Subject: Three-jaw pneumatic gripper for small robots

We make handling equipment and sell it through dealers. They keep asking for a compact three-jaw pneumatic gripper that centres round parts at a robot's wrist. We expect to sell 500 a year.

Each jaw should travel 10 mm. At 6 bar the three jaws together should grip with 442 N, 10 mm above the finger faces, and hold a 2.2 kg part by friction (coefficient 0.1, safety factor 2). Closing may take 0.05 s. A jaw at rest must bear 300 N along the gripper's axis, or a tilting moment of 12 N m along its travel. Supply is filtered air at 2 to 12 bar, and the room is at 5 to 60 °C. We want three million cycles before the jaws work loose.

Please stay under 1.2 kg, 90 mm high and a 120 mm circle with the jaws open.

Dealers stock the adapter plates, so these sizes are fixed. Two 3 mm dowels sit 54 mm apart; angles count from the line through them. On the same 54 mm circle come either three M5 screws from above, at 30, 150 and 270°, or three M6 from below, at 102, 222 and 342°. Air arrives by M5 hose fittings in the side, or through the plate at 60 and 120° on a 26 mm radius, sealed by 3 x 1 O-rings. Fingers locate on crossed 6 mm keys and take two M5 screws 20 mm apart. Holders for 4 mm position switches, an option, need two M5 threads 30 mm apart on the side.

Many units will tend machine tools. Chips must not drop into the drive, and users want to rinse it out without removing the fingers.

It should cost us no more than €400 to make. We are a small turning and milling shop with three-axis machines, and have no budget for moulds or dies.

# The design

## What the jaws ask for

A total of 442 N is 147 N a jaw. It holds 0.1 × 442 / (2 × 9.81) = 2.25 kg, so grip and payload are one requirement.

The hardest load is a part that touches one jaw first at 12 bar. That jaw's drive then takes the whole piston force. I size the drive for this case.

## Keeping three jaws in step

| Drive | At the brief's limits | Result |
|---|---|---|
| Three small cylinders | 147 N at 6 bar needs a 17.7 mm bore each, before friction | Still needs a linkage to centre the part |
| One piston, sloping wedge slots | 10 mm from a 9.1 mm piston stroke means a 48° slope; friction of 0.1 takes 18% there | Three sloping ground slots, awkward on three axes |
| One piston, three elbow levers | Friction on a 6 mm pivot takes about 2.5% | Chosen: flat parts, simple bores |

Each lever has a round nose in one shared groove in the piston rod, and a fork round a pin in its jaw. The arms are 17 mm in and 18.5 mm up. A 9.1 mm piston stroke swings them 15.5° each side of upright and moves the jaw 10.28 mm.

## The bolt circle sets the bore

The M6 threads on the 54 mm circle stand beside the cylinder. A 43 mm bore leaves 27 − 3 − 21.5 = 2.5 mm of wall there, and 1.5 mm at the seats of the airway O-rings.

With a 14 mm rod, air above the piston closes the jaws with 0.6 × π/4 × (43² − 14²) = 779 N.

| Grip at 6 bar | Closed | Middle | Open |
|---|---|---|---|
| Without friction | 659 N | 716 N | 622 N |
| With friction, estimated | 475 N | 540 N | 450 N |

The levers' inner arms make up for the narrow bore. Arms of 15.3 mm with an 8 mm stroke would give the open jaws 563 N without friction and an estimated 410 N with it, short of 442 N. A bore of about 44.5 mm would make that up, but leaves only 0.8 mm at the O-ring seats. So I keep 43 mm and make the arms 17 mm: 410 × 622 / 563 = 453 N. That is barely enough on estimated friction, so the grip must be measured before release; if it is short, arms and stroke must grow again. The 9.1 mm stroke that goes with these arms should also cover the play in the jaws' travel; the shorter one would leave about 9.8 mm.

## One jaw alone at 12 bar

- **Rod neck, 7.5 mm:** 1,558 N acts 6.2 mm off the axis. Bending gives 234 MPa and tension 35 MPa, about 270 MPa together. The neck cannot grow much, because the noses come within 4.2 mm of the axis.
- **Lever nose, 3 mm radius:** opening, 1.2 × 1,452 = 1,742 N bears on 6.3 mm of the rod's shoulder, or 277 N/mm. Contact pressure is √(277 × 115,000 / (3π)) ≈ 1,840 MPa. This calls for a hardened case on lever and rod.
- **Pivot:** opening against an obstacle puts about 2.5 kN on the pin, or 2,500 / (6 × 7) = 60 MPa in the lever's bore.
- **Piston guidance:** the offset load is 1,742 × 6.2 = 10.8 N m. With the piston up, bush and guide strip stand 9.4 mm apart, so each bears about 1,150 N. That is 11 MPa on the strip.
- **Lever fork:** closing an open jaw, 1,290 N bends the outer prong with 1,290 × 2.75 × 6 / (8 × 2.65²) ≈ 380 MPa.

Fatigue of neck and fork with their notches, pitting at the nose and the strip's limit at 60 °C must be worked out before release.

The pivot pins are bought 6 m6 dowels in bores reamed 5.98 mm. Only this fit holds them. From 20 to 60 °C the aluminium outgrows the pin by 6 × 40 × 0.000012 = 0.003 mm, against at least 0.012 mm of interference.

## Hard slides in a light body

Three million cycles call for hardened slides. An all-steel housing would weigh about 1.0 kg instead of 0.35 kg and break the mass limit. So the housing is aluminium, and each jaw runs in a hardened steel channel under two hardened gibs, with 0.04 mm of play.

At 12 bar one jaw closing alone may push with 1,432 N, 24.5 mm above its pin. That is 35 N m, well above the 12 N m asked at rest. Over about 20 mm of slide it lifts the wings with 1.8 kN, or 0.9 kN a gib. The short inner wing then sees 880 × 2.9 / 41 ≈ 62 MPa. Opening alone, 1,601 N gives 39 N m and about 1.0 kN a gib, on the longer outer wings. The gib screws have yet to be checked for this lift.

## Keeping chips out and letting water through

A centre cover closes the chamber over the rod. A low toe on each jaw covers the lever's window when the jaw is open. The chamber and the three lever slots share one floor, 39.6 mm above the base. Each slot ends at a screwed side cover, so the drive rinses out with the fingers on.

## Air without hoses inside

Each M5 side port meets a 2.5 mm drilling that runs down to the adapter plate; M3 plugs close the plate openings when hoses are used. Opening air crosses the base cap to a well under the piston. Closing air enters through the cylinder roof, so the piston seal crosses no hole. At 200 mm/s the air leaving from under the piston moves at 1,452 × 200 / 4.9 = 59 m/s, well under the speed of sound; the pressure lost there still needs a sum. There are no cables. The switches are optional: one looks up through a hole in the channel floor, and another stands beyond the channel's end.

## Cut from bar, because of the €400

A casting die at perhaps €20,000 would add €40 a unit in the first year, and bore, slots and seats would still need cutting. Everything therefore comes from bar or sheet. Levers, channels, jaws, gibs and covers are each one pattern used three times, and all pins are standard dowels.

| Piece | Material | Process and what it asks |
|---|---|---|
| Housing | 6061-T6 | Turned, then milled; hard anodised, bore polished |
| Base cap, piston, centre cover | 6061-T6 | Turned, clear anodised |
| Rod | 16MnCr5 | Turned, case-hardened, ground; thread left soft |
| Levers, channels, gibs | 16MnCr5 | Milled, case-hardened, ground; radii in inside corners |
| Jaws | 16MnCr5 | Milled; only the foot hardened, finger threads soft |
| Side covers | 5052-H32 | Laser-cut, countersunk |
| Labels | PET foil | Die cut |

Bought parts are the dowels, a composite rod bush, a PTFE-bronze guide strip, nitrile seals, 25 screws and three plugs.

## Putting it together

1. Bush, rod seal and dowels go into the housing, then the rod from above.
2. Levers slide in through the lobe tips, and their pins are pressed through.
3. The piston goes on from below, then the base cap.
4. Centre cover, channels, jaws and gibs follow from above, then side covers and labels.

Changing the piston seal means removing gibs, jaws, channels and centre cover, since the rod is held by a slot in its top. I accept this for a rare job.

## Check against the brief

| Target | Verdict |
|---|---|
| 10 mm a jaw | Not shown: 10.28 mm by geometry less about 0.22 mm of play is 10.06 mm; to be measured, and the stroke lengthened if tolerances take more than 0.06 mm |
| 442 N at 6 bar | Open, as friction is estimated: 475 N closed and 450 N open, 540 N in the middle; to be measured |
| 2.2 kg | Depends on the measured grip: 0.1 × 450 / (2 × 9.81) = 2.29 kg open |
| Close in 0.05 s | To be tested; 9.1 mm at 200 mm/s is 0.046 s, which leaves 0.004 s for pressure to build up; if too little, the flow controls must open further |
| 300 N, 12 N m at rest | To be tested; the wing sees 62 × 12 / 35 = 21 MPa |
| 2 to 12 bar | To be tested; at 2 bar the well alone starts the piston with 123 N, against about 45 N of seal friction |
| 5 to 60 °C | To be tested; the pin fit holds |
| Three million cycles | To be tested |
| 1.2 kg | Met by estimate: about 1.06 kg |
| 90 mm high, 120 mm circle | Met: 81 and 107.8 mm |
| Plate, finger, hose and switch interfaces | Met: dowels, M5 and M6 on the 54 mm circle and air on a 26 mm radius, at the brief's angles; 6 mm keys; M5 threads 20 mm apart on the jaw, 30 mm on the side; with air through the plate, the user must plug the two M5 side ports |
| Chips kept out of the drive | To be tested; windows stay covered |
| Rinsing with fingers on | To be tested; three screws open it, and water has a 2.4 mm gap under each lever's hub |
| €400 | Not costed: machine hours, treatments and bought parts must be priced; bar stock, repeated pieces and standard pins serve it |
| 500 a year, no moulds or dies | No moulds or dies: met for the metal pieces, and labels come from a label cutter. 500 a year: not shown; the three-axis machine hours for 500 a year are not yet added up |

Weak spots:

- The jaw slides are open and have no wipers. The life test must include chips; if they wear the slides, wipers must be added.
- Long fingers tilt the jaws: at 64 mm the payload falls to an estimated 1.3 kg near the ends. The data sheet must rate the payload by finger length, and for work that yields, from measured grip.
- Work that yields is gripped about a fifth less: 360 N, or 1.8 kg, with the jaws open. The buyer must say whether the brief's figures also hold for soft work and long fingers; if so, they are missed, and arms and slides must grow.
- Grip is lost with the air unless the cell has a check valve. The manual must call for a pilot-operated one with a hand release in the closing line, right at the gripper, so that it also holds if the hose bursts.
- The inner finger screw must not go deeper than 7 mm, because its thread opens into the lever's pocket.

Before release, grip and travel must be measured, also with long fingers and on soft work, and the hold on 2.2 kg timed with a check valve and the air off.

design.py (build123d, millimetres) builds the pieces and their assembly, and ends with product, the parts list, where each made piece names the folder of its shop programs. Its other words: bodies: what moves as one, the first standing still; joins: how the copies of a body hold; joints: a tree, each at 0 in the pose drawn; flexible: thin and springy; stops: copies that meet at the end of a range; loops: pins that close a linkage; order: each copy with the way it comes from, and how far; show: about six seconds of the product at work; along: threaded on before the wire is fixed; in_place: wound, tied or threaded where it sits; yearly: how many are made in a year; spec: the ratings, loads, sizes and flows of such a product; drives: what moves each axis; tools: tool points with their payload.

FILE: design.py
"""Three-jaw centric pneumatic gripper: one piston, three elbow levers, 10 mm stroke a jaw."""
import math

from build123d import *


# ---------------------------------------------------------------- housing, outside
LOBES = (-30, 90, 210)
VALLEYS = (30, 150, 270)
BODY_D = 65
CAP_H = 8
HEAD_D = 88
HEAD_Z = 41
TOP_Z = 69
LOBE_W = 45
EDGE = 0.3
LEAD = 0.5  # lead-in chamfers
LEDGE_Z = HEAD_Z - EDGE  # floor of the valleys: the mounting screws' heads bear here
VALLEY_D = 9  # room for an ISO 4762 M5 head
CAP_EDGE = 0.6
BAY_W = 16.5  # bay in each lobe's tip for a switch that looks up at the jaw; it runs on down as the cover's seat
BAY_X = 31.2
BRACKET_Y = 15  # M5 threads in the lobes' tips, for sensor brackets or side mounting
BRACKET_X = 41.5  # root of their countersinks
BRACKET_DEPTH = 8

# ---------------------------------------------------------------- mounting face
BOLT_R = 27  # pitch circle 54: M5 screws from above through the valleys (ISO 273 medium), or M6 from below
HOLE_SHIFT = 12  # the M6 threads and the cap's screws lie so many degrees to either side of a lobe
MOUNTS = tuple(angle + HOLE_SHIFT for angle in LOBES)
CAP_SCREWS = tuple(angle - HOLE_SHIFT for angle in LOBES)
MOUNT_THREAD = 12
LOCATORS = (0, 180)  # two holes 3 H8 for ISO 8734 dowels in the adapter plate
LOCATOR_DEPTH = 4

# ---------------------------------------------------------------- cylinder
BORE_D = 43  # H7, fine-bored, hard anodised and polished to Ra 0.4
STROKE = 9.1
BORE_LEAD = 0.9
SPIGOT_Z = 11.5  # the piston lands here with the jaws closed
CAP_RING = (40, 1.5)  # O-ring on the spigot: bore, cord
CAP_RING_GROOVE = (40.7, 0.5, 2)  # root diameter, from the joint face, wide
CAP_WELL_D = 28
CAP_WELL_Z = 3.8
CAP_SCREW_Z = 4.4
CAP_SCREW_SEAT_D = 8
CAP_SCREW_THREAD = 10
CAP_DOWEL_AT = 240
SLIDE_PLAY = 0.04
PISTON_PLAY = 0.5  # only the guide ring and the seal touch the bore
PISTON_LAND = 1.1
STRIP = (2.5, 1.55)  # ISO 10766 guide strip: wide, deep; with one jaw alone on the work it bears 5 MPa at 6 bar
STRIP_UNDER = 0.03  # it is sold so much thinner
STRIP_GAP = 1.5  # between its ends
STRIP_GROOVE = (BORE_D - 2 * STRIP[1], PISTON_LAND, STRIP[0] + 0.1)  # root diameter, from the piston's underside, wide
SEAL_CORD = 2.62  # X-ring AS568-128, squeezed 12%
SEAL_GROOVE = (38.4, 2 * PISTON_LAND + STRIP_GROOVE[2], 3.1)
PISTON_RIM = SEAL_GROOVE[1] + SEAL_GROOVE[2] + PISTON_LAND
PISTON_STOP = (17, 23, 0.3)  # ring that lands on the roof, clear of the bush: inside, outside, high
PISTON_H = PISTON_RIM + PISTON_STOP[2]
PISTON_SOCKET = 5
ROOF_Z = SPIGOT_Z + PISTON_H + STROKE  # the piston lands here with the jaws open

# ---------------------------------------------------------------- rod and its gland
ROD_D = 14  # its own shoulder is the lower flank of the levers' groove
ROD_Z = SPIGOT_Z + PISTON_RIM - PISTON_SOCKET
ROD_LEAD = 0.8  # on the rod's end and in the piston's socket, for the seals
ROD_THREAD = 10.5
ROD_RING = (11, 1.5)
ROD_RING_GROOVE = (11.6, 1.5, 2)  # root diameter, from the rod's end, wide
COLLAR_D = 16
COLLAR_H = 4.2
NECK_D = 7.5  # bears the whole piston force on one lever, when one jaw meets the work first
NECK_FILLET = 1.2
ROD_SLOT = (2, 1.2)  # holds the rod while the piston screw is tightened
BUSH = (ROD_D, 16, 5)  # bore, outside, long
BUSH_OVER = 0.04  # a wrapped bush is sold so much over its H7 seat
BUSH_STOP = (14.6, 0.7)  # shoulder between bush and seal: bore, high
ROD_SEAL = (ROD_D, 19, 4)  # seal with a wiper lip: inside, outside, high
GLAND_Z = ROOF_Z + BUSH[2] + BUSH_STOP[1]
GLAND_W = 3
GLAND_LIP = (16.4, 1)  # holds the seal down: bore, high
CHAMBER_D = 19
CHAMBER_Z = GLAND_Z + GLAND_W + GLAND_LIP[1]  # one floor with the lever slots: it washes out through the three covers' seats

# ---------------------------------------------------------------- air ways
PORTS = {"open": (120, 18), "close": (60, 33.6)}  # M5 side ports: bearing, height
PORT_FACE_D = 9
PORT_FACE_R = 32
PORT_THREAD = 4.5
AIRWAY_D = 2.5
AIRWAY_R = 26  # the M3 direct ports in the base lie under these drillings
ROOF_HOLE_R = 16.5
ROOF_HOLE_D = 2.8
ROOF_WAY = PORT_FACE_R - ROOF_HOLE_R + 1.5
CROSS_HOLE_Z = 5.3
AIRWAY_RING = (3, 1)
AIRWAY_SEAT = (5.1, 0.75)
PLUG_THREAD = 4.6
PLUG_SUNK = 0.8  # behind the O-ring's seat

# ---------------------------------------------------------------- levers
PIVOT_X = 22.6
PIVOT_Z = 48
PIVOT_D = 6
LEVER_IN = 17  # pivot to the round end in the rod's groove; sets the grip
LEVER_UP = 18.5  # pivot to the height of the jaw's pin
LEVER_T = 8
LEVER_HUB_R = 6
LEVER_NOSE_R = 3
LEVER_NOSE_FLAT = 1.2  # the nose ends so far past its centre, to leave room for the rod's neck
LEVER_ARM = 1  # half thickness of the tapered arm at the nose's centre
LEVER_FILLET = 2.2  # behind the nose
LEVER_ELBOW_R = 3
LEVER_BACK = ((5.4, 11), (6.4, 16))  # waist that clears the cover, and shoulder of the outer prong
FORK_X = 2  # the fork stands so far outward of the pivot, so that the open jaw still covers its window
FORK = (18, 20.7, 3.9)  # centre of the root, tip, from the slot's middle to the inner prong's corner
FORK_TIP_R = 0.7
LEVER_SLOT_W = 8.2
SWING = math.degrees(math.asin(STROKE / 2 / LEVER_IN))  # to each side of upright
JAW_STROKE = 2 * LEVER_UP * math.tan(math.radians(SWING))
NOSE_X = PIVOT_X - LEVER_IN * math.cos(math.radians(SWING))
NOSE_Z = PIVOT_Z - STROKE / 2
NOSE_PLAY = 0.1  # the nose runs as hardened, the groove is ground
GROOVE_W = 2 * LEVER_NOSE_R + NOSE_PLAY
GROOVE_Z = NOSE_Z - GROOVE_W / 2 - ROD_Z  # lower flank, from the rod's end

# ---------------------------------------------------------------- guides, jaws and gibs
GUIDE_W = 29
GUIDE_Z = 57.5
GUIDE_FLOOR = 5.5
TRACK_W = 25
TRACK_Z = GUIDE_Z + GUIDE_FLOOR
GUIDE_TIP = 0.2  # the mitres' point lies so far off the axis
GUIDE_END_D = CHAMBER_D + 0.3  # the three inner ends close round the centre cover
GUIDE_RELIEF = (22, 1.3)  # and hold its flange down: across, deep
WINDOW_X = 24.4
GUIDE_WINDOW = (19.8, 8.8)
WINDOW_R = 1.6
GUIDE_SCREW = (28.1, 8.3)
GUIDE_SCREW_SUNK = 0.2
GUIDE_THREAD = 6.5
POCKET_R = 2.1
ROOT_R = 0.5  # inside corners that are hardened
GROUND_ROOT_R = 0.8  # the same beside a ground face, with the stock that the wheel leaves there
JAW_X = 24.75  # middle of the closed jaw
JAW_L = 36.5
JAW_W = 16
JAW_H = 18
WING_END = (13, 5.5)  # the T's wings run out here, from the jaw's middle, in this radius
WING_EDGE = 0.8  # clears the corners of the track
WING_H = TOP_Z - TRACK_Z - SLIDE_PLAY
KEYWAY = (6, 3.5)  # crossed keyways for the finger: 6 mm parallel keys, DIN 6885
FINGER_SCREW_X = 10  # two M5 threads
FINGER_THREAD = 8  # the inner one opens into the lever's pocket, and its screw closes it: they go in 5 to 7 deep
JAW_PIN_D = 4
JAW_PIN_L = 24
JAW_PIN_PLAY = 0.03  # a slip fit: the track's walls keep the pin in, and it is free to roll in the fork
JAW_PIN_X = PIVOT_X + FORK_X / math.cos(math.radians(SWING)) - JAW_STROKE / 2 - JAW_X
JAW_PIN_Z = PIVOT_Z + LEVER_UP - TRACK_Z
JAW_POCKET = (15, 8.4, 7)
WING_NOTCH = (7, 1.6)  # the wings are cut away at the pin, which lies in the full neck: wide, corner radius
TOE_X = 0.6  # a low toe with a 120 degree point covers the window when the jaw is open; closed, the point lies so far off the axis
TOE = (5, 3, 0.4)  # half width of the point, high, cut off its tip
TOE_END = TOE_X + TOE[2] - JAW_X
# Optional inductive switches, 4 mm smooth barrel to IEC 60947-5-2, stand in a holder on a lobe's two M5 threads and look up at the sole.
# One, in the hole in the guide's floor, loses the sole at the recess when the jaw is closed; one beyond the guide's end finds it when open.
SWITCH_X = 38.7
SWITCH_HOLE_D = 4.2
SWITCH_RECESS = (5, 1.5)  # across, deep
GIB_H = 5.5
GIB_GAP = 17.5
GIB_EDGE = 0.6  # clears the root of the jaw's wing
GIB_SCREW_X = (22.5, 34.5)
GIB_SCREW_Y = 19
GIB_SEAT = (10, 3.3)  # counterbores, open to the side
GIB_THREAD = 9
GIB_DOWEL_R = 20

# ---------------------------------------------------------------- dowels and press fits
DOWEL_D = 3
DOWEL_L = 8
DOWEL_DEPTH = 5
DOWEL_SLIP_D = 3.15
PIN_OVER = 0.01  # m6 is 0.002 to 0.012 over size
PRESS = 0.01  # a locating dowel's hole is reamed so much under size
PIVOT_BORE = PIVOT_D - 0.02  # reamed to P7: only this fit holds a pivot pin, also in a warm housing

# ---------------------------------------------------------------- covers and labels
COVER_W = 16
COVER_T = 3
COVER_SCREW_Z = 35
COVER_TOP_Z = GUIDE_Z - 0.5
COVER_THREAD = 8.5
CENTRE_H = GUIDE_FLOOR - 0.2  # the centre cover's crown lies just under the sliding floor
CENTRE_FLANGE = (21.5, 1.2)  # across, thick
CENTRE_PILOT = (CHAMBER_D - 0.1, 1.5)  # across, long
CENTRE_ROOM = (COLLAR_D + 1, 3)  # for the rod's head: across, high
LABEL = (20, 10, 0.3)
LABEL_Z = 21.5
LABELS = (-30, 210)

# ---------------------------------------------------------------- screws
PITCH = {3: 0.5, 4: 0.7, 5: 0.8, 6: 1}
CLEAR = {3: 3.4, 4: 4.5, 5: 5.5, 6: 6.6}
KEY = {3: 2, 4: 2.5}  # hexagon of the countersunk and low heads
RUN_OUT = 2.5  # pitches of core hole under a blind thread
REAM_RUN_OUT = 0.7
POINT = 140  # drill point
SCREW_L = 10  # gib, guide and cover screws
CAP_SCREW = (4, 12, 7, 3)  # ISO 4762: thread, length, head, hexagon
PISTON_SCREW = (5, 12, 8.5, 4)
PIVOT_CROWN = 0.4
FORK_LIFT = 3.5  # a jaw leaves its fork along the fork
LOW_HEAD = (7, 2.8)  # DIN 7984 M4
SUNK_RIM = 0.2  # DIN 7991: head 2 d across, with a plain rim

MIN = (Align.CENTER, Align.CENTER, Align.MIN)
MAX = (Align.CENTER, Align.CENTER, Align.MAX)
FROM_X = (Align.MIN, Align.CENTER)
FROM_Y = (Align.CENTER, Align.MIN)


def polar(r, angle, z=0):
    return (r * math.cos(math.radians(angle)), r * math.sin(math.radians(angle)), z)


def turned(outline):
    """A solid of revolution about z from (radius, z) points."""
    with BuildPart() as body:
        with BuildSketch(Plane.XZ):
            with BuildLine():
                Polyline(*outline, close=True)
            make_face()
        revolve(axis=Axis.Z)
    return body.part


def core_depth(d, depth):
    return depth + RUN_OUT * PITCH[d]


def drilled(d, depth):
    """A blind hole down from z = 0, with the drill's point."""
    point = d / 2 / math.tan(math.radians(POINT / 2))
    return turned([(0, 0), (d / 2, 0), (d / 2, -depth), (0, -depth - point)])


def tapped(d, depth):
    return drilled(d - PITCH[d], core_depth(d, depth)) + turned([(0, 0), (d / 2, 0), (d / 2, -depth), (0, -depth)])


def reamed(d, depth):
    return drilled(round(d - 0.2, 1), depth + REAM_RUN_OUT) + turned([(0, 0), (d / 2 + EDGE, 0), (d / 2, -EDGE), (d / 2, -depth), (0, -depth)])


def countersunk(d, sunk, depth):
    """Seat and clearance hole for a DIN 7991 screw."""
    top, r = d + SUNK_RIM + sunk, CLEAR[d] / 2
    return turned([(0, 0), (top, 0), (r, r - top), (r, -depth), (0, -depth)])


def rounded_seat(d, depth):
    """A flat-bottomed recess down from z = 0, with a radius at its root."""
    with BuildPart() as seat:
        Cylinder(d / 2, depth, align=MAX)
        fillet(seat.edges().sort_by(Axis.Z)[0], ROOT_R)
    return seat.part


def mouth(d, lead=EDGE):
    """The chamfer of a hole that runs down from z = 0."""
    return turned([(0, 0), (d / 2 + lead, 0), (d / 2, -lead), (0, -lead)])


def grooved(r, root, start, width):
    """The four corners of a groove in a turned outline that runs upward at radius r."""
    return [(r, start), (root / 2, start), (root / 2, start + width), (r, start + width)]


def from_below(r, angle, z):
    return Pos(*polar(r, angle, z)) * Rot(180, 0, 0)


def from_outside(angle, x, y, z):
    return Rot(0, 0, angle) * Pos(x, y, z) * Rot(0, 90, 0)


def head_outline():
    """Three flat-sided lobes on a round head, with a groove in each valley."""
    with BuildSketch() as head:
        with PolarLocations(0, 3, LOBES[0]):
            Rectangle(HEAD_D, LOBE_W, align=FROM_X)
        Circle(HEAD_D / 2, mode=Mode.INTERSECT)
        with PolarLocations(BOLT_R, 3, VALLEYS[0]):
            Circle(VALLEY_D / 2, mode=Mode.SUBTRACT)
    return head.sketch


def make_housing():
    r, head, bore = BODY_D / 2, HEAD_D / 2, BORE_D / 2
    bush_r, stop_r, gland_r, lip_r, chamber = (d / 2 for d in (BUSH[1], BUSH_STOP[0], ROD_SEAL[1], GLAND_LIP[0], CHAMBER_D))
    stop_z, lip_z = ROOF_Z + BUSH[2], GLAND_Z + GLAND_W
    with BuildPart() as valleys:
        with BuildSketch(Plane.XY.offset(LEDGE_Z)):
            Circle(head + 1)
            with PolarLocations(0, 3, LOBES[0]):
                Rectangle(HEAD_D, LOBE_W, align=FROM_X, mode=Mode.SUBTRACT)
            with PolarLocations(BOLT_R, 3, VALLEYS[0]):
                Circle(VALLEY_D / 2)
        extrude(amount=TOP_Z)
    with BuildPart() as housing:
        # turned blank: cylinder bore, bush seat, gland and the chamber for the rod's head
        add(turned([
            (bore + BORE_LEAD / 2, CAP_H), (r - EDGE, CAP_H), (r, CAP_H + EDGE), (r, HEAD_Z), (head - EDGE, HEAD_Z), (head, HEAD_Z + EDGE),
            (head, TOP_Z - EDGE), (head - EDGE, TOP_Z), (chamber + EDGE, TOP_Z), (chamber + EDGE, GUIDE_Z), (chamber, GUIDE_Z - EDGE),
            (chamber, CHAMBER_Z), (lip_r + EDGE, CHAMBER_Z), (lip_r, CHAMBER_Z - EDGE), (lip_r, lip_z), (gland_r, lip_z), (gland_r, GLAND_Z),
            (stop_r, GLAND_Z), (stop_r, stop_z), (bush_r, stop_z), (bush_r, ROOF_Z + EDGE), (bush_r + EDGE, ROOF_Z), (bore, ROOF_Z),
            (bore, CAP_H + BORE_LEAD)]))
        add(valleys.part, mode=Mode.SUBTRACT)
        # seats of the guides, lever slots under them
        for z, width in ((GUIDE_Z, GUIDE_W), (CHAMBER_Z, LEVER_SLOT_W)):
            with BuildSketch(Plane.XY.offset(z)):
                with PolarLocations(0, 3, LOBES[0]):
                    Rectangle(HEAD_D, width, align=FROM_X)
            extrude(amount=TOP_Z, mode=Mode.SUBTRACT)
        # lead-ins of the seats, and the seam under the gibs along the flanks
        for width in (GUIDE_W, LOBE_W):
            with BuildPart(mode=Mode.PRIVATE) as edges:
                with BuildSketch(Plane.YZ.offset(width / 2 / math.tan(math.radians(60)))):
                    with Locations((width / 2, TOP_Z), (-width / 2, TOP_Z)):
                        RegularPolygon(EDGE, 4)
                extrude(amount=head)
            with PolarLocations(0, 3, LOBES[0]):
                add(edges.part, mode=Mode.SUBTRACT)
        for angle in LOBES:
            lobe = Rot(0, 0, angle)
            # switch bay and cover seat, with the lead-in of the lever slot
            with BuildSketch(Plane(origin=polar(BAY_X, angle, COVER_SCREW_Z), x_dir=(0, 0, 1), z_dir=polar(1, angle))):
                Circle(BAY_W / 2)
                Rectangle(GUIDE_Z - COVER_SCREW_Z, BAY_W, align=FROM_X)
            extrude(amount=head, mode=Mode.SUBTRACT)
            with BuildSketch(Plane(origin=polar(BAY_X, angle, CHAMBER_Z - LEAD), x_dir=(0, 0, 1), z_dir=polar(-1, angle))):
                RectangleRounded(TOP_Z - CHAMBER_Z, LEVER_SLOT_W + 2 * LEAD, 2 * LEAD, align=FROM_X)
            extrude(amount=LEAD, taper=45, mode=Mode.SUBTRACT)
            with Locations(from_outside(angle, BAY_X, 0, COVER_SCREW_Z)):
                add(tapped(4, COVER_THREAD), mode=Mode.SUBTRACT)
            for side in (1, -1):
                with Locations(from_outside(angle, BRACKET_X, side * BRACKET_Y, PIVOT_Z)):
                    add(tapped(5, BRACKET_DEPTH), mode=Mode.SUBTRACT)
                    Cone(2.5, 4, 1.5, align=MIN, mode=Mode.SUBTRACT)
                with Locations(*[lobe * Pos(x, side * GIB_SCREW_Y, TOP_Z) for x in GIB_SCREW_X]):
                    add(tapped(4, GIB_THREAD), mode=Mode.SUBTRACT)
                with Locations(lobe * Pos(GUIDE_SCREW[0], side * GUIDE_SCREW[1], GUIDE_Z)):
                    add(tapped(3, GUIDE_THREAD), mode=Mode.SUBTRACT)
            # pivot bore through both walls, led in at both ends
            with Locations(*[lobe * Pos(PIVOT_X, side * LOBE_W / 2, PIVOT_Z) * Rot(-90 * side, 0, 0) for side in (1, -1)]):
                Cylinder(PIVOT_BORE / 2, LOBE_W / 2, align=MAX, mode=Mode.SUBTRACT)
                add(mouth(PIVOT_BORE), mode=Mode.SUBTRACT)
        # threads in the cap's face, mounting holes and dowel holes
        for angles, d, depth in ((CAP_SCREWS, 4, CAP_SCREW_THREAD), (MOUNTS, 6, MOUNT_THREAD)):
            with Locations(*[from_below(BOLT_R, angle, CAP_H) for angle in angles]):
                add(tapped(d, depth), mode=Mode.SUBTRACT)
        for angle in VALLEYS:
            with Locations(polar(BOLT_R, angle, LEDGE_Z)):
                Cylinder(CLEAR[5] / 2, LEDGE_Z - CAP_H, align=MAX, mode=Mode.SUBTRACT)
                add(mouth(CLEAR[5]), mode=Mode.SUBTRACT)
            with Locations(polar(GIB_DOWEL_R, angle, TOP_Z)):
                add(reamed(DOWEL_D - PRESS, DOWEL_DEPTH), mode=Mode.SUBTRACT)
        with Locations(from_below(BOLT_R, CAP_DOWEL_AT, CAP_H)):
            add(reamed(DOWEL_D - PRESS, DOWEL_DEPTH), mode=Mode.SUBTRACT)
        # air ways: each M5 port joins a drilling down to the cap
        for angle, z in PORTS.values():
            with Locations(from_outside(angle, PORT_FACE_R, 0, z)):
                Cylinder(PORT_FACE_D / 2, 2, align=MIN, mode=Mode.SUBTRACT)
                add(tapped(5, PORT_THREAD), mode=Mode.SUBTRACT)
            with Locations(from_below(AIRWAY_R, angle, CAP_H)):
                Cylinder(AIRWAY_SEAT[0] / 2, AIRWAY_SEAT[1], align=MAX, mode=Mode.SUBTRACT)
                add(drilled(AIRWAY_D, z - CAP_H), mode=Mode.SUBTRACT)
        # the closing port goes on through the roof of the bore
        angle, z = PORTS["close"]
        with Locations(from_outside(angle, PORT_FACE_R, 0, z)):
            add(drilled(AIRWAY_D, ROOF_WAY), mode=Mode.SUBTRACT)
        with Locations(from_below(ROOF_HOLE_R, angle, ROOF_Z)):
            add(drilled(ROOF_HOLE_D, z - ROOF_Z), mode=Mode.SUBTRACT)
    return housing.part


def make_base_cap():
    r, spigot = BODY_D / 2, (BORE_D - SLIDE_PLAY) / 2
    root, start, width = CAP_RING_GROOVE
    with BuildPart() as cap:
        add(turned([
            (0, 0), (r - CAP_EDGE, 0), (r, CAP_EDGE), (r, CAP_H), (spigot, CAP_H), *grooved(spigot, root, CAP_H + start, width),
            (spigot, SPIGOT_Z - EDGE), (spigot - EDGE, SPIGOT_Z), (CAP_WELL_D / 2, SPIGOT_Z), (CAP_WELL_D / 2, CAP_WELL_Z), (0, CAP_WELL_Z)]))
        with PolarLocations(BOLT_R, 3, CAP_SCREWS[0]):
            Hole(CLEAR[4] / 2, CAP_H)
            Hole(CAP_SCREW_SEAT_D / 2, CAP_SCREW_Z)
        with PolarLocations(BOLT_R, 3, VALLEYS[0]):
            Hole(CLEAR[5] / 2, CAP_H)
        with PolarLocations(BOLT_R, 3, MOUNTS[0]):
            Hole(CLEAR[6] / 2, CAP_H)
        with Locations(*[from_below(BOLT_R, angle, 0) for angle in LOCATORS]):
            add(reamed(DOWEL_D, LOCATOR_DEPTH), mode=Mode.SUBTRACT)
        with Locations(polar(BOLT_R, CAP_DOWEL_AT, CAP_H)):
            Hole(DOWEL_SLIP_D / 2, CAP_H)
            add(mouth(DOWEL_SLIP_D), mode=Mode.SUBTRACT)
        # M3 direct ports, each with a seat for the adapter plate's O-ring
        with Locations(*[polar(AIRWAY_R, angle) for angle, _ in PORTS.values()]):
            Hole(AIRWAY_D / 2, CAP_H)
            Hole(1.5, PLUG_THREAD)
            Hole(AIRWAY_SEAT[0] / 2, AIRWAY_SEAT[1])
        # cross drilling that leads the opening air under the piston
        with Locations(from_outside(PORTS["open"][0], r, 0, CROSS_HOLE_Z)):
            Cylinder(AIRWAY_D / 2, r - CAP_WELL_D / 2 + 1, align=MAX, mode=Mode.SUBTRACT)
            Cylinder(1.5, PLUG_THREAD, align=MAX, mode=Mode.SUBTRACT)
    return cap.part


def make_piston():
    r, socket, rim = (BORE_D - PISTON_PLAY) / 2, ROD_D / 2, PISTON_RIM
    inner, outer, floor = PISTON_STOP[0] / 2, PISTON_STOP[1] / 2, rim - PISTON_SOCKET
    with BuildPart() as piston:
        add(turned([
            (CLEAR[5] / 2, 0), (r - EDGE, 0), (r, EDGE), *grooved(r, *STRIP_GROOVE), *grooved(r, *SEAL_GROOVE), (r, rim - LEAD), (r - LEAD, rim),
            (outer, rim), (outer, PISTON_H), (inner, PISTON_H), (inner, rim), (socket + ROD_LEAD / 2, rim), (socket, rim - ROD_LEAD),
            (socket, floor), (CLEAR[5] / 2, floor)]))
    return piston.part


def make_rod():
    r, collar, neck = (ROD_D - SLIDE_PLAY) / 2, COLLAR_D / 2, NECK_D / 2
    low, high = GROOVE_Z, GROOVE_Z + GROOVE_W
    top = high + COLLAR_H
    with BuildPart() as rod:
        add(turned([
            (0, 0), (r - ROD_LEAD / 2, 0), (r, ROD_LEAD), *grooved(r, *ROD_RING_GROOVE), (r, low), (neck, low), (neck, high),
            (collar, high), (collar, top - LEAD), (collar - LEAD, top), (0, top)]))
        fillet([e for e in rod.edges().filter_by(GeomType.CIRCLE) if math.isclose(e.radius, neck)], NECK_FILLET)
        with Locations(from_below(0, 0, 0)):
            add(tapped(5, ROD_THREAD), mode=Mode.SUBTRACT)
        with Locations((0, 0, top)):
            Box(COLLAR_D, *ROD_SLOT, align=MAX, mode=Mode.SUBTRACT)
    return rod.part


def lever_outline():
    """Hub, inner arm with its round nose, and the forked upright arm."""
    def tangent(x, y, side):
        angle = math.degrees(math.atan2(y, x) + side * math.acos(LEVER_HUB_R / math.hypot(x, y)))
        return polar(LEVER_HUB_R, angle)[:2]
    (waist, shoulder), (_, tip, prong) = LEVER_BACK, FORK
    with BuildSketch() as outline:
        Circle(LEVER_HUB_R)
        Polygon((-LEVER_IN, LEVER_ARM), (-LEVER_IN, -LEVER_ARM), tangent(-LEVER_IN, -LEVER_ARM, 1), tangent(-LEVER_IN, LEVER_ARM, -1), align=None)
        Polygon(tangent(*waist, -1), waist, shoulder, (shoulder[0], tip), (FORK_X - prong, tip), tangent(FORK_X - prong, tip, 1), align=None)
        with Locations((-LEVER_IN, 0)):
            Circle(LEVER_NOSE_R)
        # the waist behind the nose clears the rod's collar
        fillet([v for v in outline.vertices() if -LEVER_IN < v.X < LEVER_NOSE_R - LEVER_IN], LEVER_FILLET)
        fillet([outline.vertices().sort_by_distance(p)[0] for p in ((-LEVER_HUB_R, LEVER_HUB_R), waist, shoulder)], LEVER_ELBOW_R)
        fillet(outline.vertices().group_by(Axis.Y)[-1], FORK_TIP_R)
        split(bisect_by=Plane.YZ.offset(-LEVER_IN - LEVER_NOSE_FLAT))
    return outline.sketch


def make_lever():
    root, tip, _ = FORK
    slot, bore = JAW_PIN_D + SLIDE_PLAY, PIVOT_D + SLIDE_PLAY
    with BuildPart() as lever:
        with BuildSketch() as side:
            add(lever_outline())
            with Locations((FORK_X, tip)):
                SlotCenterToCenter(2 * (tip - root), slot, rotation=90, mode=Mode.SUBTRACT)
            chamfer(side.vertices().sort_by_distance((FORK_X, tip))[:2], LEAD)
            Circle(bore / 2, mode=Mode.SUBTRACT)
        extrude(amount=LEVER_T)
        with Locations(Pos(0, 0, LEVER_T), from_below(0, 0, 0)):
            add(mouth(bore, LEAD), mode=Mode.SUBTRACT)
    return lever.part


def guide_outline(stock=0):
    """A bar, mitred inside as far as the centre cover, with the head's round outside."""
    half = (GUIDE_W - SLIDE_PLAY) / 2 + stock
    mitre = GUIDE_TIP + half / math.tan(math.radians(60))
    with BuildSketch() as outline:
        Polygon((GUIDE_TIP, 0), (mitre, -half), (HEAD_D, -half), (HEAD_D, half), (mitre, half), align=None)
        Circle(HEAD_D / 2, mode=Mode.INTERSECT)
        Circle(GUIDE_END_D / 2, mode=Mode.SUBTRACT)
    return outline.sketch


def pocket_mouth(part, length, width, x):
    """The edges round a pocket in the face that lies on z = 0."""
    return [e for e in part.edges().group_by(Axis.Z)[0] if all(abs(v.X - x) < length / 2 + 0.1 and abs(v.Y) < width / 2 + 0.1 for v in e.vertices())]


def make_guide():
    with BuildPart() as guide:
        with BuildSketch(Plane.YZ) as channel:
            Rectangle(GUIDE_W - SLIDE_PLAY, TOP_Z - GUIDE_Z, align=FROM_Y)
            chamfer(channel.vertices().group_by(Axis.Y)[0], LEAD)
            with Locations((0, GUIDE_FLOOR)):
                RectangleRounded(TRACK_W, TOP_Z, GROUND_ROOT_R, align=FROM_Y, mode=Mode.SUBTRACT)
        extrude(amount=HEAD_D)
        extrude(guide_outline(), amount=TOP_Z - GUIDE_Z, mode=Mode.INTERSECT)
        with BuildSketch():
            with Locations((WINDOW_X, 0)):
                RectangleRounded(*GUIDE_WINDOW, WINDOW_R)
        extrude(amount=GUIDE_FLOOR, mode=Mode.SUBTRACT)
        chamfer(pocket_mouth(guide, *GUIDE_WINDOW, WINDOW_X), EDGE)
        with Locations(from_below(0, 0, 0)):
            add(rounded_seat(*GUIDE_RELIEF), mode=Mode.SUBTRACT)
        with Locations(from_below(SWITCH_X, 0, 0)):
            Hole(SWITCH_HOLE_D / 2, GUIDE_FLOOR)
            add(mouth(SWITCH_HOLE_D), mode=Mode.SUBTRACT)
        with Locations(*[(GUIDE_SCREW[0], side * GUIDE_SCREW[1], GUIDE_FLOOR) for side in (1, -1)]):
            add(countersunk(3, GUIDE_SCREW_SUNK, GUIDE_FLOOR), mode=Mode.SUBTRACT)
    return guide.part


def jaw_outline(stock=0):
    """The T's foot: the toe, and wings that are mitred inside and run out in a radius outside."""
    x, neck, wing = JAW_L / 2, JAW_W / 2, (TRACK_W - SLIDE_PLAY) / 2 + stock
    slope = math.tan(math.radians(60))
    end, radius = WING_END
    half = [(TOE_END, TOE[2] * slope), (TOE_X - JAW_X + TOE[0] / slope, TOE[0]), (-x, neck), ((wing - neck) / slope - x, wing), (end, wing)]
    with BuildSketch() as outline:
        Rectangle(JAW_L, JAW_W)
        Polygon(*[(u, -v) for u, v in half], *reversed(half), align=None)
        with Locations((end, neck + radius), (end, -neck - radius)):
            Circle(radius, mode=Mode.SUBTRACT)
    return outline.sketch


def make_jaw():
    key_z, bore = JAW_H - KEYWAY[1], JAW_PIN_D + JAW_PIN_PLAY
    with BuildPart() as jaw:
        with BuildSketch(Plane.YZ.offset(JAW_L / 2)) as tee:
            Rectangle(TRACK_W - SLIDE_PLAY, WING_H, align=FROM_Y)
            Rectangle(JAW_W, JAW_H, align=FROM_Y)
            fillet(tee.vertices().group_by(Axis.Y)[1].sort_by(Axis.X)[1:3], GROUND_ROOT_R)
            chamfer(tee.vertices().group_by(Axis.Y)[0], WING_EDGE)
        extrude(amount=TOE_END - JAW_L / 2)
        # step over the toe
        with BuildSketch(Plane.XZ):
            with Locations((-JAW_L / 2, TOE[1])):
                RectangleRounded(JAW_L, JAW_H, ROOT_R, align=(Align.MAX, Align.MIN))
        extrude(amount=TRACK_W, both=True, mode=Mode.SUBTRACT)
        chamfer(jaw.edges().group_by(Axis.Z)[-1], EDGE)
        with BuildSketch():
            Rectangle(2 * JAW_L, 2 * TRACK_W)
            add(jaw_outline(), mode=Mode.SUBTRACT)
            with Locations(*[(JAW_PIN_X, side * JAW_W) for side in (1, -1)]):
                RectangleRounded(WING_NOTCH[0], JAW_W, WING_NOTCH[1])
        extrude(amount=WING_H + 2 * GROUND_ROOT_R, mode=Mode.SUBTRACT)
        with Locations((0, 0, JAW_H)):
            Box(JAW_L, *KEYWAY, align=MAX, mode=Mode.SUBTRACT)
            Box(KEYWAY[0], JAW_W, KEYWAY[1], align=MAX, mode=Mode.SUBTRACT)
        with BuildSketch():
            with Locations((JAW_PIN_X, 0)):
                RectangleRounded(*JAW_POCKET[:2], POCKET_R)
        extrude(amount=JAW_POCKET[2], mode=Mode.SUBTRACT)
        chamfer(pocket_mouth(jaw, *JAW_POCKET[:2], JAW_PIN_X), LEAD)
        with Locations(from_below(SWITCH_X - JAW_X, 0, 0)):
            add(rounded_seat(*SWITCH_RECESS), mode=Mode.SUBTRACT)
        with Locations((FINGER_SCREW_X, 0, key_z), (-FINGER_SCREW_X, 0, key_z)):
            add(tapped(5, FINGER_THREAD), mode=Mode.SUBTRACT)
        with Locations(Pos(JAW_PIN_X, JAW_W / 2, JAW_PIN_Z) * Rot(-90, 0, 0)):
            Hole(bore / 2, TRACK_W)
            Cone(bore / 2, bore / 2 + 2 * LEAD, 2 * LEAD, mode=Mode.SUBTRACT)
    return jaw.part


def gib_screws():
    """The four screws of a gib whose valley lies along +x."""
    return [(Rot(0, 0, 60 * side) * Pos(x, -side * GIB_SCREW_Y)).position for side in (1, -1) for x in GIB_SCREW_X]


def gib_outline():
    """The head's outline between two jaws, with the valley along +x."""
    with BuildSketch() as outline:
        add(head_outline(), rotation=-VALLEYS[0])
        corner = GIB_GAP / 2 / math.sin(math.radians(60))
        x, y, _ = polar(2 * HEAD_D, 60)
        Polygon((corner, 0), (corner + x, -y), (corner + x, y), align=None, mode=Mode.INTERSECT)
    return outline.sketch


def make_gib():
    with BuildPart() as gib:
        extrude(gib_outline(), amount=GIB_H)
        chamfer(gib.edges().filter_by(GeomType.LINE).group_by(Axis.Z)[0].sort_by(SortBy.LENGTH)[-2:], GIB_EDGE)
        with Locations(*[(p.X, p.Y, GIB_H) for p in gib_screws()]):
            Hole(CLEAR[4] / 2)
            add(rounded_seat(*GIB_SEAT), mode=Mode.SUBTRACT)
        with Locations(from_below(GIB_DOWEL_R, 0, 0)):
            Hole(DOWEL_SLIP_D / 2)
            add(mouth(DOWEL_SLIP_D), mode=Mode.SUBTRACT)
    return gib.part


def cover_outline():
    with BuildSketch() as outline:
        Circle(COVER_W / 2)
        Rectangle(COVER_W, COVER_TOP_Z - COVER_SCREW_Z, align=FROM_Y)
    return outline.sketch


def make_cover():
    with BuildPart() as cover:
        extrude(cover_outline(), amount=COVER_T)
        with Locations((0, 0, COVER_T)):
            add(countersunk(4, 0, COVER_T), mode=Mode.SUBTRACT)
    return cover.part


def make_centre_cover():
    """A hat that closes the rod's chamber; its pilot enters the chamber, and the three guides hold its flange down."""
    crown, flange, pilot, room = CHAMBER_D / 2, CENTRE_FLANGE[0] / 2, CENTRE_PILOT[0] / 2, CENTRE_ROOM[0] / 2
    low = -CENTRE_PILOT[1]
    with BuildPart() as cover:
        add(turned([
            (0, CENTRE_ROOM[1]), (room, CENTRE_ROOM[1]), (room, low), (pilot - EDGE, low), (pilot, low + EDGE), (pilot, 0), (flange, 0),
            (flange, CENTRE_FLANGE[1] - EDGE), (flange - EDGE, CENTRE_FLANGE[1]), (crown, CENTRE_FLANGE[1]), (crown, CENTRE_H - EDGE),
            (crown - EDGE, CENTRE_H), (0, CENTRE_H)]))
    return cover.part


def make_label():
    """A foil label as it lies round the cylinder, facing +x."""
    length, height, foil = LABEL
    r = BODY_D / 2
    with BuildPart() as label:
        with BuildSketch(Plane.YZ):
            SlotOverall(2 * (r + foil / 2) * math.sin(length / 2 / (r + foil / 2)), height)
        extrude(amount=BODY_D)
        Cylinder(r + foil, 2 * height, mode=Mode.INTERSECT)
        Cylinder(r, 2 * height, mode=Mode.SUBTRACT)
    return label.part


# ---------------------------------------------------------------- bought parts
def socket_screw(outline, top, key, depth):
    with BuildPart() as screw:
        add(turned(outline))
        with BuildSketch(Plane.XY.offset(top)):
            RegularPolygon(key / 2, 6, major_radius=False)
        extrude(amount=-depth, mode=Mode.SUBTRACT)
    return screw.part


def shank(d, length):
    return [(0, -length), (0.4 * d, -length), (d / 2, 0.1 * d - length)]


def make_cap_head_screw(d, length, head_d, key):
    """ISO 4762."""
    head = [(d / 2, 0), (head_d / 2, 0), (head_d / 2, 0.9 * d), (head_d / 2 - 0.1 * d, d), (0, d)]
    return socket_screw(shank(d, length) + head, d, key, 0.55 * d)


def make_low_head_screw():
    """DIN 7984 M4."""
    r, h = LOW_HEAD[0] / 2, LOW_HEAD[1]
    return socket_screw(shank(4, SCREW_L) + [(2, 0), (r, 0), (r, h - EDGE), (r - EDGE, h), (0, h)], h, KEY[4], 2.2)


def make_countersunk_screw(d):
    """DIN 7991."""
    return socket_screw(shank(d, SCREW_L) + [(d / 2, -SUNK_RIM - d / 2), (d, -SUNK_RIM), (d, 0), (0, 0)], 0, KEY[d], 0.45 * d)


def make_plug():
    """ISO 4026 M3x3, set with thread sealant."""
    return socket_screw(shank(3, 3) + [(1.5, 0), (0, 0)], 0, 1.5, 1.2)


def make_dowel(d, length, crown=0.0):
    """ISO 8734, led in at both ends; crown: height of a domed end."""
    r, lead = (d + PIN_OVER) / 2, 0.15 * d
    end = r - lead * math.tan(math.radians(15))
    with BuildPart() as pin:
        with BuildSketch(Plane.XZ):
            with BuildLine():
                Polyline((end, crown), (r, crown + lead), (r, length - crown - lead), (end, length - crown))
                for tip, rim in ((0, crown), (length, length - crown)):
                    if crown:
                        TangentArc((0, tip), (end, rim), tangent=(1, 0))
                    else:
                        Line((0, tip), (end, rim))
                Line((0, 0), (0, length))
            make_face()
        revolve(axis=Axis.Z)
    return pin.part


def make_o_ring(bore, cord):
    with BuildPart() as ring:
        Torus((bore + cord) / 2, cord / 2)
    return ring.part


def make_piston_seal():
    """X-ring, stretched on its groove; its four lobes are drawn a little into bore and root."""
    lobe, middle = SEAL_CORD / 5, (BORE_D + SEAL_GROOVE[0]) / 4
    with BuildPart() as ring:
        with BuildSketch(Plane.XZ):
            with Locations((middle, 0)):
                RectangleRounded(SEAL_CORD, SEAL_CORD, lobe)
                with PolarLocations(SEAL_CORD / 2 + lobe, 4):
                    Circle(1.6 * lobe, mode=Mode.SUBTRACT)
        revolve(axis=Axis.Z)
    return ring.part


def make_guide_ring():
    """A length of guide strip as it lies in its groove."""
    root = STRIP_GROOVE[0] / 2
    with BuildPart() as ring:
        with BuildSketch():
            Circle(root + STRIP[1] - STRIP_UNDER)
            Circle(root, mode=Mode.SUBTRACT)
            Rectangle(BORE_D, STRIP_GAP, align=FROM_X, mode=Mode.SUBTRACT)
        extrude(amount=STRIP[0] / 2, both=True)
    return ring.part


def make_rod_seal():
    """U-cup, heel up, with a wiper lip on its heel; the lips are drawn a little into rod and groove."""
    inner, outer, h = ROD_SEAL[0] / 2, ROD_SEAL[1] / 2, GLAND_W - 0.2
    middle, wiper = (inner + outer) / 2, ROD_SEAL[2] - h
    return turned([(inner + 0.25, 0), (inner + 0.1, -0.4 * h), (inner - 0.25, -0.85 * h), (inner + 0.2, -h), (middle - 0.5, -h), (middle, -0.5 * h),
                   (middle + 0.5, -h), (outer - 0.2, -h), (outer + 0.25, -0.85 * h), (outer - 0.1, -0.4 * h), (outer - 0.1, 0),
                   (inner + 1, 0), (inner + 0.4, wiper), (inner - 0.15, wiper)])


def make_rod_bush():
    """ISO 3547 wrapped bush; its butt joint is left out"""
    bore, outside, length = BUSH
    r = (outside + BUSH_OVER) / 2
    return turned([(bore / 2, 0), (r - 0.2, 0), (r, LEAD), (r, length - LEAD), (r - 0.2, length), (bore / 2, length)])


def groove_middle(groove):
    return groove[1] + groove[2] / 2

if __name__ == "__main__":
    lobes = [Rot(0, 0, angle) for angle in LOBES]
    valleys = [Rot(0, 0, angle) for angle in VALLEYS]
    across = Rot(90, 0, 0)
    lever, jaw, guide, gib, cover, label = make_lever(), make_jaw(), make_guide(), make_gib(), make_cover(), make_label()
    pivot_pin, jaw_pin, dowel = make_dowel(PIVOT_D, LOBE_W, PIVOT_CROWN), make_dowel(JAW_PIN_D, JAW_PIN_L), make_dowel(DOWEL_D, DOWEL_L)
    gib_screw, guide_screw, cover_screw = make_low_head_screw(), make_countersunk_screw(3), make_countersunk_screw(4)
    cap_screw, plug, airway_ring = make_cap_head_screw(*CAP_SCREW), make_plug(), make_o_ring(*AIRWAY_RING)
    assembly = Compound(children=[
        make_housing(),  # Housing-1
        make_base_cap(),  # Base cap-1
        Pos(0, 0, CAP_H + groove_middle(CAP_RING_GROOVE)) * make_o_ring(*CAP_RING),  # Cap O-ring-1
        *[Pos(*polar(AIRWAY_R, angle, CAP_H + AIRWAY_SEAT[1] / 2)) * airway_ring for angle, _ in PORTS.values()],  # Airway O-ring
        *[from_below(BOLT_R, angle, CAP_SCREW_Z) * cap_screw for angle in CAP_SCREWS],  # Cap screw
        *[from_below(AIRWAY_R, angle, PLUG_SUNK) * plug for angle, _ in PORTS.values()],  # Plug
        from_outside(PORTS["open"][0], BODY_D / 2 - PLUG_SUNK, 0, CROSS_HOLE_Z) * plug,  # Plug-3
        *[valley * Pos(GIB_DOWEL_R, 0, TOP_Z - DOWEL_DEPTH) * dowel for valley in valleys],  # Dowel
        from_below(BOLT_R, CAP_DOWEL_AT, CAP_H + DOWEL_DEPTH) * dowel,  # Dowel-4
        Pos(0, 0, ROOF_Z) * make_rod_bush(),  # Rod bush-1
        Pos(0, 0, GLAND_Z + GLAND_W) * make_rod_seal(),  # Rod seal-1
        Pos(0, 0, ROD_Z) * make_rod(),  # Rod-1
        Pos(0, 0, ROD_Z + groove_middle(ROD_RING_GROOVE)) * make_o_ring(*ROD_RING),  # Rod O-ring-1
        Pos(0, 0, SPIGOT_Z) * make_piston(),  # Piston-1
        Pos(0, 0, SPIGOT_Z + groove_middle(SEAL_GROOVE)) * make_piston_seal(),  # Piston seal-1
        Pos(0, 0, SPIGOT_Z + groove_middle(STRIP_GROOVE)) * make_guide_ring(),  # Guide ring-1
        from_below(0, 0, SPIGOT_Z) * make_cap_head_screw(*PISTON_SCREW),  # Piston screw-1
        *[lobe * Pos(PIVOT_X, LEVER_T / 2, PIVOT_Z) * across * Rot(0, 0, SWING) * lever for lobe in lobes],  # Lever
        *[lobe * Pos(PIVOT_X, LOBE_W / 2, PIVOT_Z) * across * pivot_pin for lobe in lobes],  # Pivot pin
        Pos(0, 0, GUIDE_Z) * make_centre_cover(),  # Centre cover-1
        *[lobe * Pos(0, 0, GUIDE_Z) * guide for lobe in lobes],  # Guide
        *[lobe * Pos(GUIDE_SCREW[0], side * GUIDE_SCREW[1], TRACK_Z - GUIDE_SCREW_SUNK) * guide_screw for lobe in lobes for side in (1, -1)],  # Guide screw
        *[lobe * Pos(JAW_X, 0, TRACK_Z) * jaw for lobe in lobes],  # Jaw
        *[lobe * Pos(JAW_X + JAW_PIN_X, JAW_PIN_L / 2, TRACK_Z + JAW_PIN_Z) * across * jaw_pin for lobe in lobes],  # Jaw pin
        *[valley * Pos(0, 0, TOP_Z) * gib for valley in valleys],  # Gib
        *[valley * Pos(p.X, p.Y, TOP_Z + GIB_H - GIB_SEAT[1]) * gib_screw for valley in valleys for p in gib_screws()],  # Gib screw
        *[lobe * Pos(BAY_X, 0, COVER_SCREW_Z) * Rot(0, 0, 90) * across * cover for lobe in lobes],  # Cover
        *[from_outside(angle, BAY_X + COVER_T, 0, COVER_SCREW_Z) * cover_screw for angle in LOBES],  # Cover screw
        *[Rot(0, 0, angle) * Pos(0, 0, LABEL_Z) * label for angle in LABELS],  # Label
    ])


def copies(name, count, first=1):
    return [f"{name}-{n}" for n in range(first, first + count)]


def male_thread(d, start):
    return [{"male": True, "d": d, "pitch": PITCH[d], "from": [0, 0, start], "to": [0, 0, -SCREW_L]}]


def on_lobe(angle, x, z):
    return list(polar(x, angle, z))


UP, DOWN = [0, 0, 1], [0, 0, -1]
ARMS = list(enumerate(LOBES, 1))
HARD_PIN = {"material": "hardened steel, 60 HRC", "finish": "ground steel"}
BLACK_SCREW = {"material": "steel 10.9", "finish": "blackened steel"}
NITRILE = {"material": "rubber NBR", "finish": "black rubber"}

# Air at 6 bar pulls the piston with 779 N and pushes it with 871 N; the working range is 2 to 12 bar.
# Without friction the three jaws together grip with 716 N at mid-stroke, 659 N closed and 622 N open. Seals, levers and slides
# leave 540, 475 and 450 N of that, 10 mm above the jaws, and a fifth less on work that yields. The rating is 442 N, which holds
# 2.2 kg (friction 0.1, safety 2). Long fingers tilt the jaws in their slides: with 64 mm fingers it holds 1.7 kg at mid-stroke
# and 1.3 kg near the ends.
# It has no spring and no electrics. The fingers, the 5/2 valve, the flow controls, the check valve that keeps
# the grip when the air fails, and the guard round the jaws belong to the robot cell.
PULL = round(0.6 * math.pi / 4 * (BORE_D ** 2 - ROD_D ** 2))

product = {
    "name": "Three-jaw pneumatic lever gripper",
    "yearly": 500,
    "pieces": {
        "Housing": {"folder": "housing", "material": "aluminium 6061-T6", "finish": "#14151a anodised"},
        "Base cap": {"folder": "base_cap", "material": "aluminium 6061-T6", "finish": "aluminium"},
        "Piston": {"folder": "piston", "material": "aluminium 6061-T6", "finish": "aluminium"},
        "Rod": {"folder": "rod", "material": "case-hardening steel 16MnCr5", "finish": "ground steel"},
        "Lever": {"folder": "lever", "material": "case-hardening steel 16MnCr5", "finish": "ground steel"},
        "Guide": {"folder": "guide", "material": "case-hardening steel 16MnCr5", "finish": "#64625e steel"},
        "Jaw": {"folder": "jaw", "material": "case-hardening steel 16MnCr5", "finish": "#8e8c89 steel"},
        "Gib": {"folder": "gib", "material": "case-hardening steel 16MnCr5", "finish": "blackened steel"},
        "Cover": {"folder": "cover", "material": "aluminium 5052-H32", "finish": "aluminium"},
        "Centre cover": {"folder": "centre_cover", "material": "aluminium 6061-T6", "finish": "aluminium"},
        "Label": {"folder": "label", "material": "PET", "finish": "#d4d6d8 plastic"},
        "Pivot pin": {"bought": "hardened dowel pin 6 m6 x 45, steel, ISO 8734", "grams": 9.8, **HARD_PIN, "finish": "#55534f steel"},
        "Jaw pin": {"bought": "hardened dowel pin 4 m6 x 24, steel, ISO 8734", "grams": 2.36, **HARD_PIN},
        "Dowel": {"bought": "hardened dowel pin 3 m6 x 8, steel, ISO 8734", "grams": 0.44, **HARD_PIN},
        "Rod bush": {"bought": "wrapped composite bush 14 x 16 x 5", "material": "mild steel strip with sintered bronze and PTFE lining",
                     "finish": "tin-plated steel", "grams": 1.8},
        "Rod seal": {"bought": "pneumatic rod seal with wiper lip 14 x 19 x 4, NBR u-cup, 16 bar", "grams": 0.4, **NITRILE},
        "Piston seal": {"bought": "X-ring seal AS568-128, 37.77 x 2.62, NBR, double-acting, 50 bar", "grams": 0.9, **NITRILE},
        "Guide ring": {"bought": "piston guide strip ISO 10766, 2.5 x 1.55, PTFE with bronze, 128.5 long", "material": "PTFE",
                       "finish": "#6b5138 plastic", "grams": 1.5, "flexible": True},
        "Cap O-ring": {"bought": "ORING 40x1.5", **NITRILE},
        "Rod O-ring": {"bought": "ORING 11x1.5", **NITRILE},
        "Airway O-ring": {"bought": "ORING 3x1", **NITRILE},
        "Piston screw": {"bought": "ISO4762 M5x12", "finish": "stainless steel"},
        "Cap screw": {"bought": "ISO4762 M4x12", "finish": "blackened steel"},
        "Plug": {"bought": "ISO4026 M3x3", "finish": "blackened steel"},
        "Gib screw": {"bought": "low head socket screw DIN 7984 M4 x 10", "grams": 1.7, "threads": male_thread(4, 0), **BLACK_SCREW},
        "Guide screw": {"bought": "countersunk socket screw DIN 7991 M3 x 10", "grams": 0.6, "threads": male_thread(3, -1.7), **BLACK_SCREW},
        "Cover screw": {"bought": "countersunk socket screw DIN 7991 M4 x 10", "grams": 1.2, "threads": male_thread(4, -2.2), **BLACK_SCREW},
    },
    "bodies": {
        "housing": ["Housing-1"],
        "piston": ["Piston-1", "Piston seal-1", "Guide ring-1", "Piston screw-1", "Rod-1", "Rod O-ring-1"],
        **{f"lever {n}": [f"Lever-{n}"] for n, _ in ARMS},
        **{f"jaw {n}": [f"Jaw-{n}", f"Jaw pin-{n}"] for n, _ in ARMS},
    },
    # every screw is also set with medium thread locker, and each plug with thread sealant; neither is listed
    "joins": [
        ["Rod bush-1", "Housing-1", "press"],
        *[[pin, "Housing-1", "press"] for pin in copies("Pivot pin", 3) + copies("Dowel", 4)],
        *[[label, "Housing-1", "glue"] for label in copies("Label", 2)],
    ],
    "joints": [
        {"name": "piston", "type": "slide", "on": "housing", "moves": "piston", "at": [0, 0, ROOF_Z + BUSH[2] / 2], "axis": UP, "range": [0, STROKE]},
        *[{"name": f"lever {n}", "type": "hinge", "on": "housing", "moves": f"lever {n}", "at": on_lobe(a, PIVOT_X, PIVOT_Z),
           "axis": polar(1, a + 90), "range": [0, 2 * SWING]} for n, a in ARMS],
        *[{"name": f"jaw {n}", "type": "slide", "on": "housing", "moves": f"jaw {n}", "at": on_lobe(a, JAW_X, TRACK_Z + JAW_PIN_Z),
           "axis": polar(1, a), "range": [0, JAW_STROKE]} for n, a in ARMS],
    ],
    "loops": [
        *[{"between": ["piston", f"lever {n}"], "type": "slot", "at": on_lobe(a, NOSE_X, NOSE_Z), "axis": polar(1, a + 90),
           "along": polar(1, a)} for n, a in ARMS],
        *[{"between": [f"lever {n}", f"jaw {n}"], "type": "slot", "at": on_lobe(a, JAW_X + JAW_PIN_X, TRACK_Z + JAW_PIN_Z),
           "axis": polar(1, a + 90), "along": on_lobe(a, -math.sin(math.radians(SWING)), math.cos(math.radians(SWING)))} for n, a in ARMS],
    ],
    "stops": [
        {"joint": "piston", "at": 0, "between": ["Piston-1", "Base cap-1"]},
        {"joint": "piston", "at": STROKE, "between": ["Piston-1", "Housing-1"]},
    ],
    # rated at 6 bar, peak at 12 bar, both closing; the speed is what the flow controls are set to
    "drives": [{"joint": "piston", "by": ["Housing-1", "Piston-1"], "rated": PULL, "peak": 2 * PULL, "speed": 200}],
    # the three jaws share the payload; it is listed on the first
    "tools": [{"on": "Jaw-1", "at": [0, 0, TRACK_Z + JAW_H], "payload_kg": 2.2}],
    # seals, bore, levers and slides are greased as they go in; the grease keeps each jaw's pin in place until it is between the track's walls
    # the rod seal is folded into its groove, the O-rings and the piston seal are stretched into theirs; listed as straight moves
    "order": [
        {"put": ["Housing-1"]},
        {"put": ["Rod bush-1"], "from": DOWN, "travel": 30},
        {"put": ["Rod seal-1"], "from": UP, "travel": 40},
        {"put": copies("Dowel", 3), "from": UP, "travel": 10},
        {"put": ["Dowel-4"], "from": DOWN, "travel": 10},
        {"put": ["Rod-1"], "from": UP, "travel": 60},
        *[step for n, a in ARMS for step in (
            {"put": [f"Lever-{n}"], "from": polar(1, a), "travel": 50},
            {"put": [f"Pivot pin-{n}"], "from": polar(1, a + 90), "travel": 50})],
        {"put": ["Rod O-ring-1"], "from": DOWN, "travel": 15},
        {"group": "piston", "steps": [{"put": ["Piston-1"]}, {"put": ["Piston seal-1"], "from": UP, "travel": 10},
                                      {"put": ["Guide ring-1"], "in_place": "wound"}]},
        {"put": ["@piston"], "from": DOWN, "travel": 20},
        {"put": ["Piston screw-1"], "from": DOWN, "travel": 20},
        {"put": copies("Airway O-ring", 2), "from": DOWN, "travel": 10},
        {"group": "cap", "steps": [{"put": ["Base cap-1"]}, {"put": ["Cap O-ring-1"], "from": UP, "travel": 10}]},
        {"put": ["@cap"], "from": DOWN, "travel": 15},
        {"put": copies("Cap screw", 3) + copies("Plug", 2), "from": DOWN, "travel": 20},
        {"put": ["Plug-3"], "from": polar(1, PORTS["open"][0]), "travel": 10},
        {"put": ["Centre cover-1"], "from": UP, "travel": 20},
        *[{"put": [f"Guide-{n}"], "from": UP, "travel": 20} for n, _ in ARMS],
        {"put": copies("Guide screw", 6), "from": UP, "travel": 20},
        *[step for n, a in ARMS for step in (
            {"group": f"jaw {n}", "steps": [{"put": [f"Jaw-{n}"]}, {"put": [f"Jaw pin-{n}"], "from": polar(1, a + 90), "travel": 25}]},
            {"put": [f"@jaw {n}"], "path": [on_lobe(a, -FORK_LIFT * math.tan(math.radians(SWING)), FORK_LIFT), [0, 0, 25]]})],
        {"put": copies("Gib", 3), "from": UP, "travel": 20},
        {"put": copies("Gib screw", 12), "from": UP, "travel": 25},
        *[step for n, a in ARMS for step in (
            {"put": [f"Cover-{n}"], "from": polar(1, a), "travel": 20},
            {"put": [f"Cover screw-{n}"], "from": polar(1, a), "travel": 25})],
        *[{"put": [f"Label-{n}"], "from": polar(1, a), "travel": 15} for n, a in enumerate(LABELS, 1)],
    ],
    "show": [
        {"move": {"piston": STROKE}, "seconds": 1.5},
        {"move": {"piston": 0}, "seconds": 1.5},
        {"move": {"piston": STROKE}, "seconds": 0.8},
        {"move": {"piston": STROKE / 2}, "seconds": 0.8},
        {"move": {"piston": STROKE}, "seconds": 0.6},
        {"move": {"piston": 0}, "seconds": 0.8},
    ],
    "spec": {
        "size": [None, None, TRACK_Z + JAW_H],
        "grams": 1060,
        "mates": [["Housing-1", "M5"], ["Housing-1", "M6"], ["Base cap-1", "PCD 54"], ["Jaw-1", "M5"]],
        # 442 N is the sum of the three jaws; it is listed on the first
        "work": [{"drive": "piston", "by": "fluid", "out": "jaw 1", "travel": 10, "newtons": 442, "rated": PULL}],
        # a jaw at rest bears 300 N along the axis, and 12 N m: 300 N on a finger, 40 above the slide
        "loads": [{"in": "Housing-1", "bar": 12}, {"on": "Jaw-1", "newtons": 300, "way": UP},
                  {"on": "Jaw-2", "newtons": 300, "way": polar(1, LOBES[1]), "at": on_lobe(LOBES[1], JAW_X, TOP_Z + 40)}],
        # each way ends in its chamber, under or over the piston, and the air leaves by the port that it came in by
        "flows": [
            {"of": "air", "bar": 12, "in": on_lobe(PORTS["open"][0], PORT_FACE_R - 1, PORTS["open"][1]),
             "out": on_lobe(PORTS["open"][0], CAP_WELL_D / 2 - 4, CROSS_HOLE_Z), "bore": 2},
            {"of": "air", "bar": 12, "in": on_lobe(PORTS["close"][0], PORT_FACE_R - 1, PORTS["close"][1]),
             "out": on_lobe(PORTS["close"][0], ROOF_HOLE_R, ROOF_Z - 3), "bore": 2},
        ],
    },
}
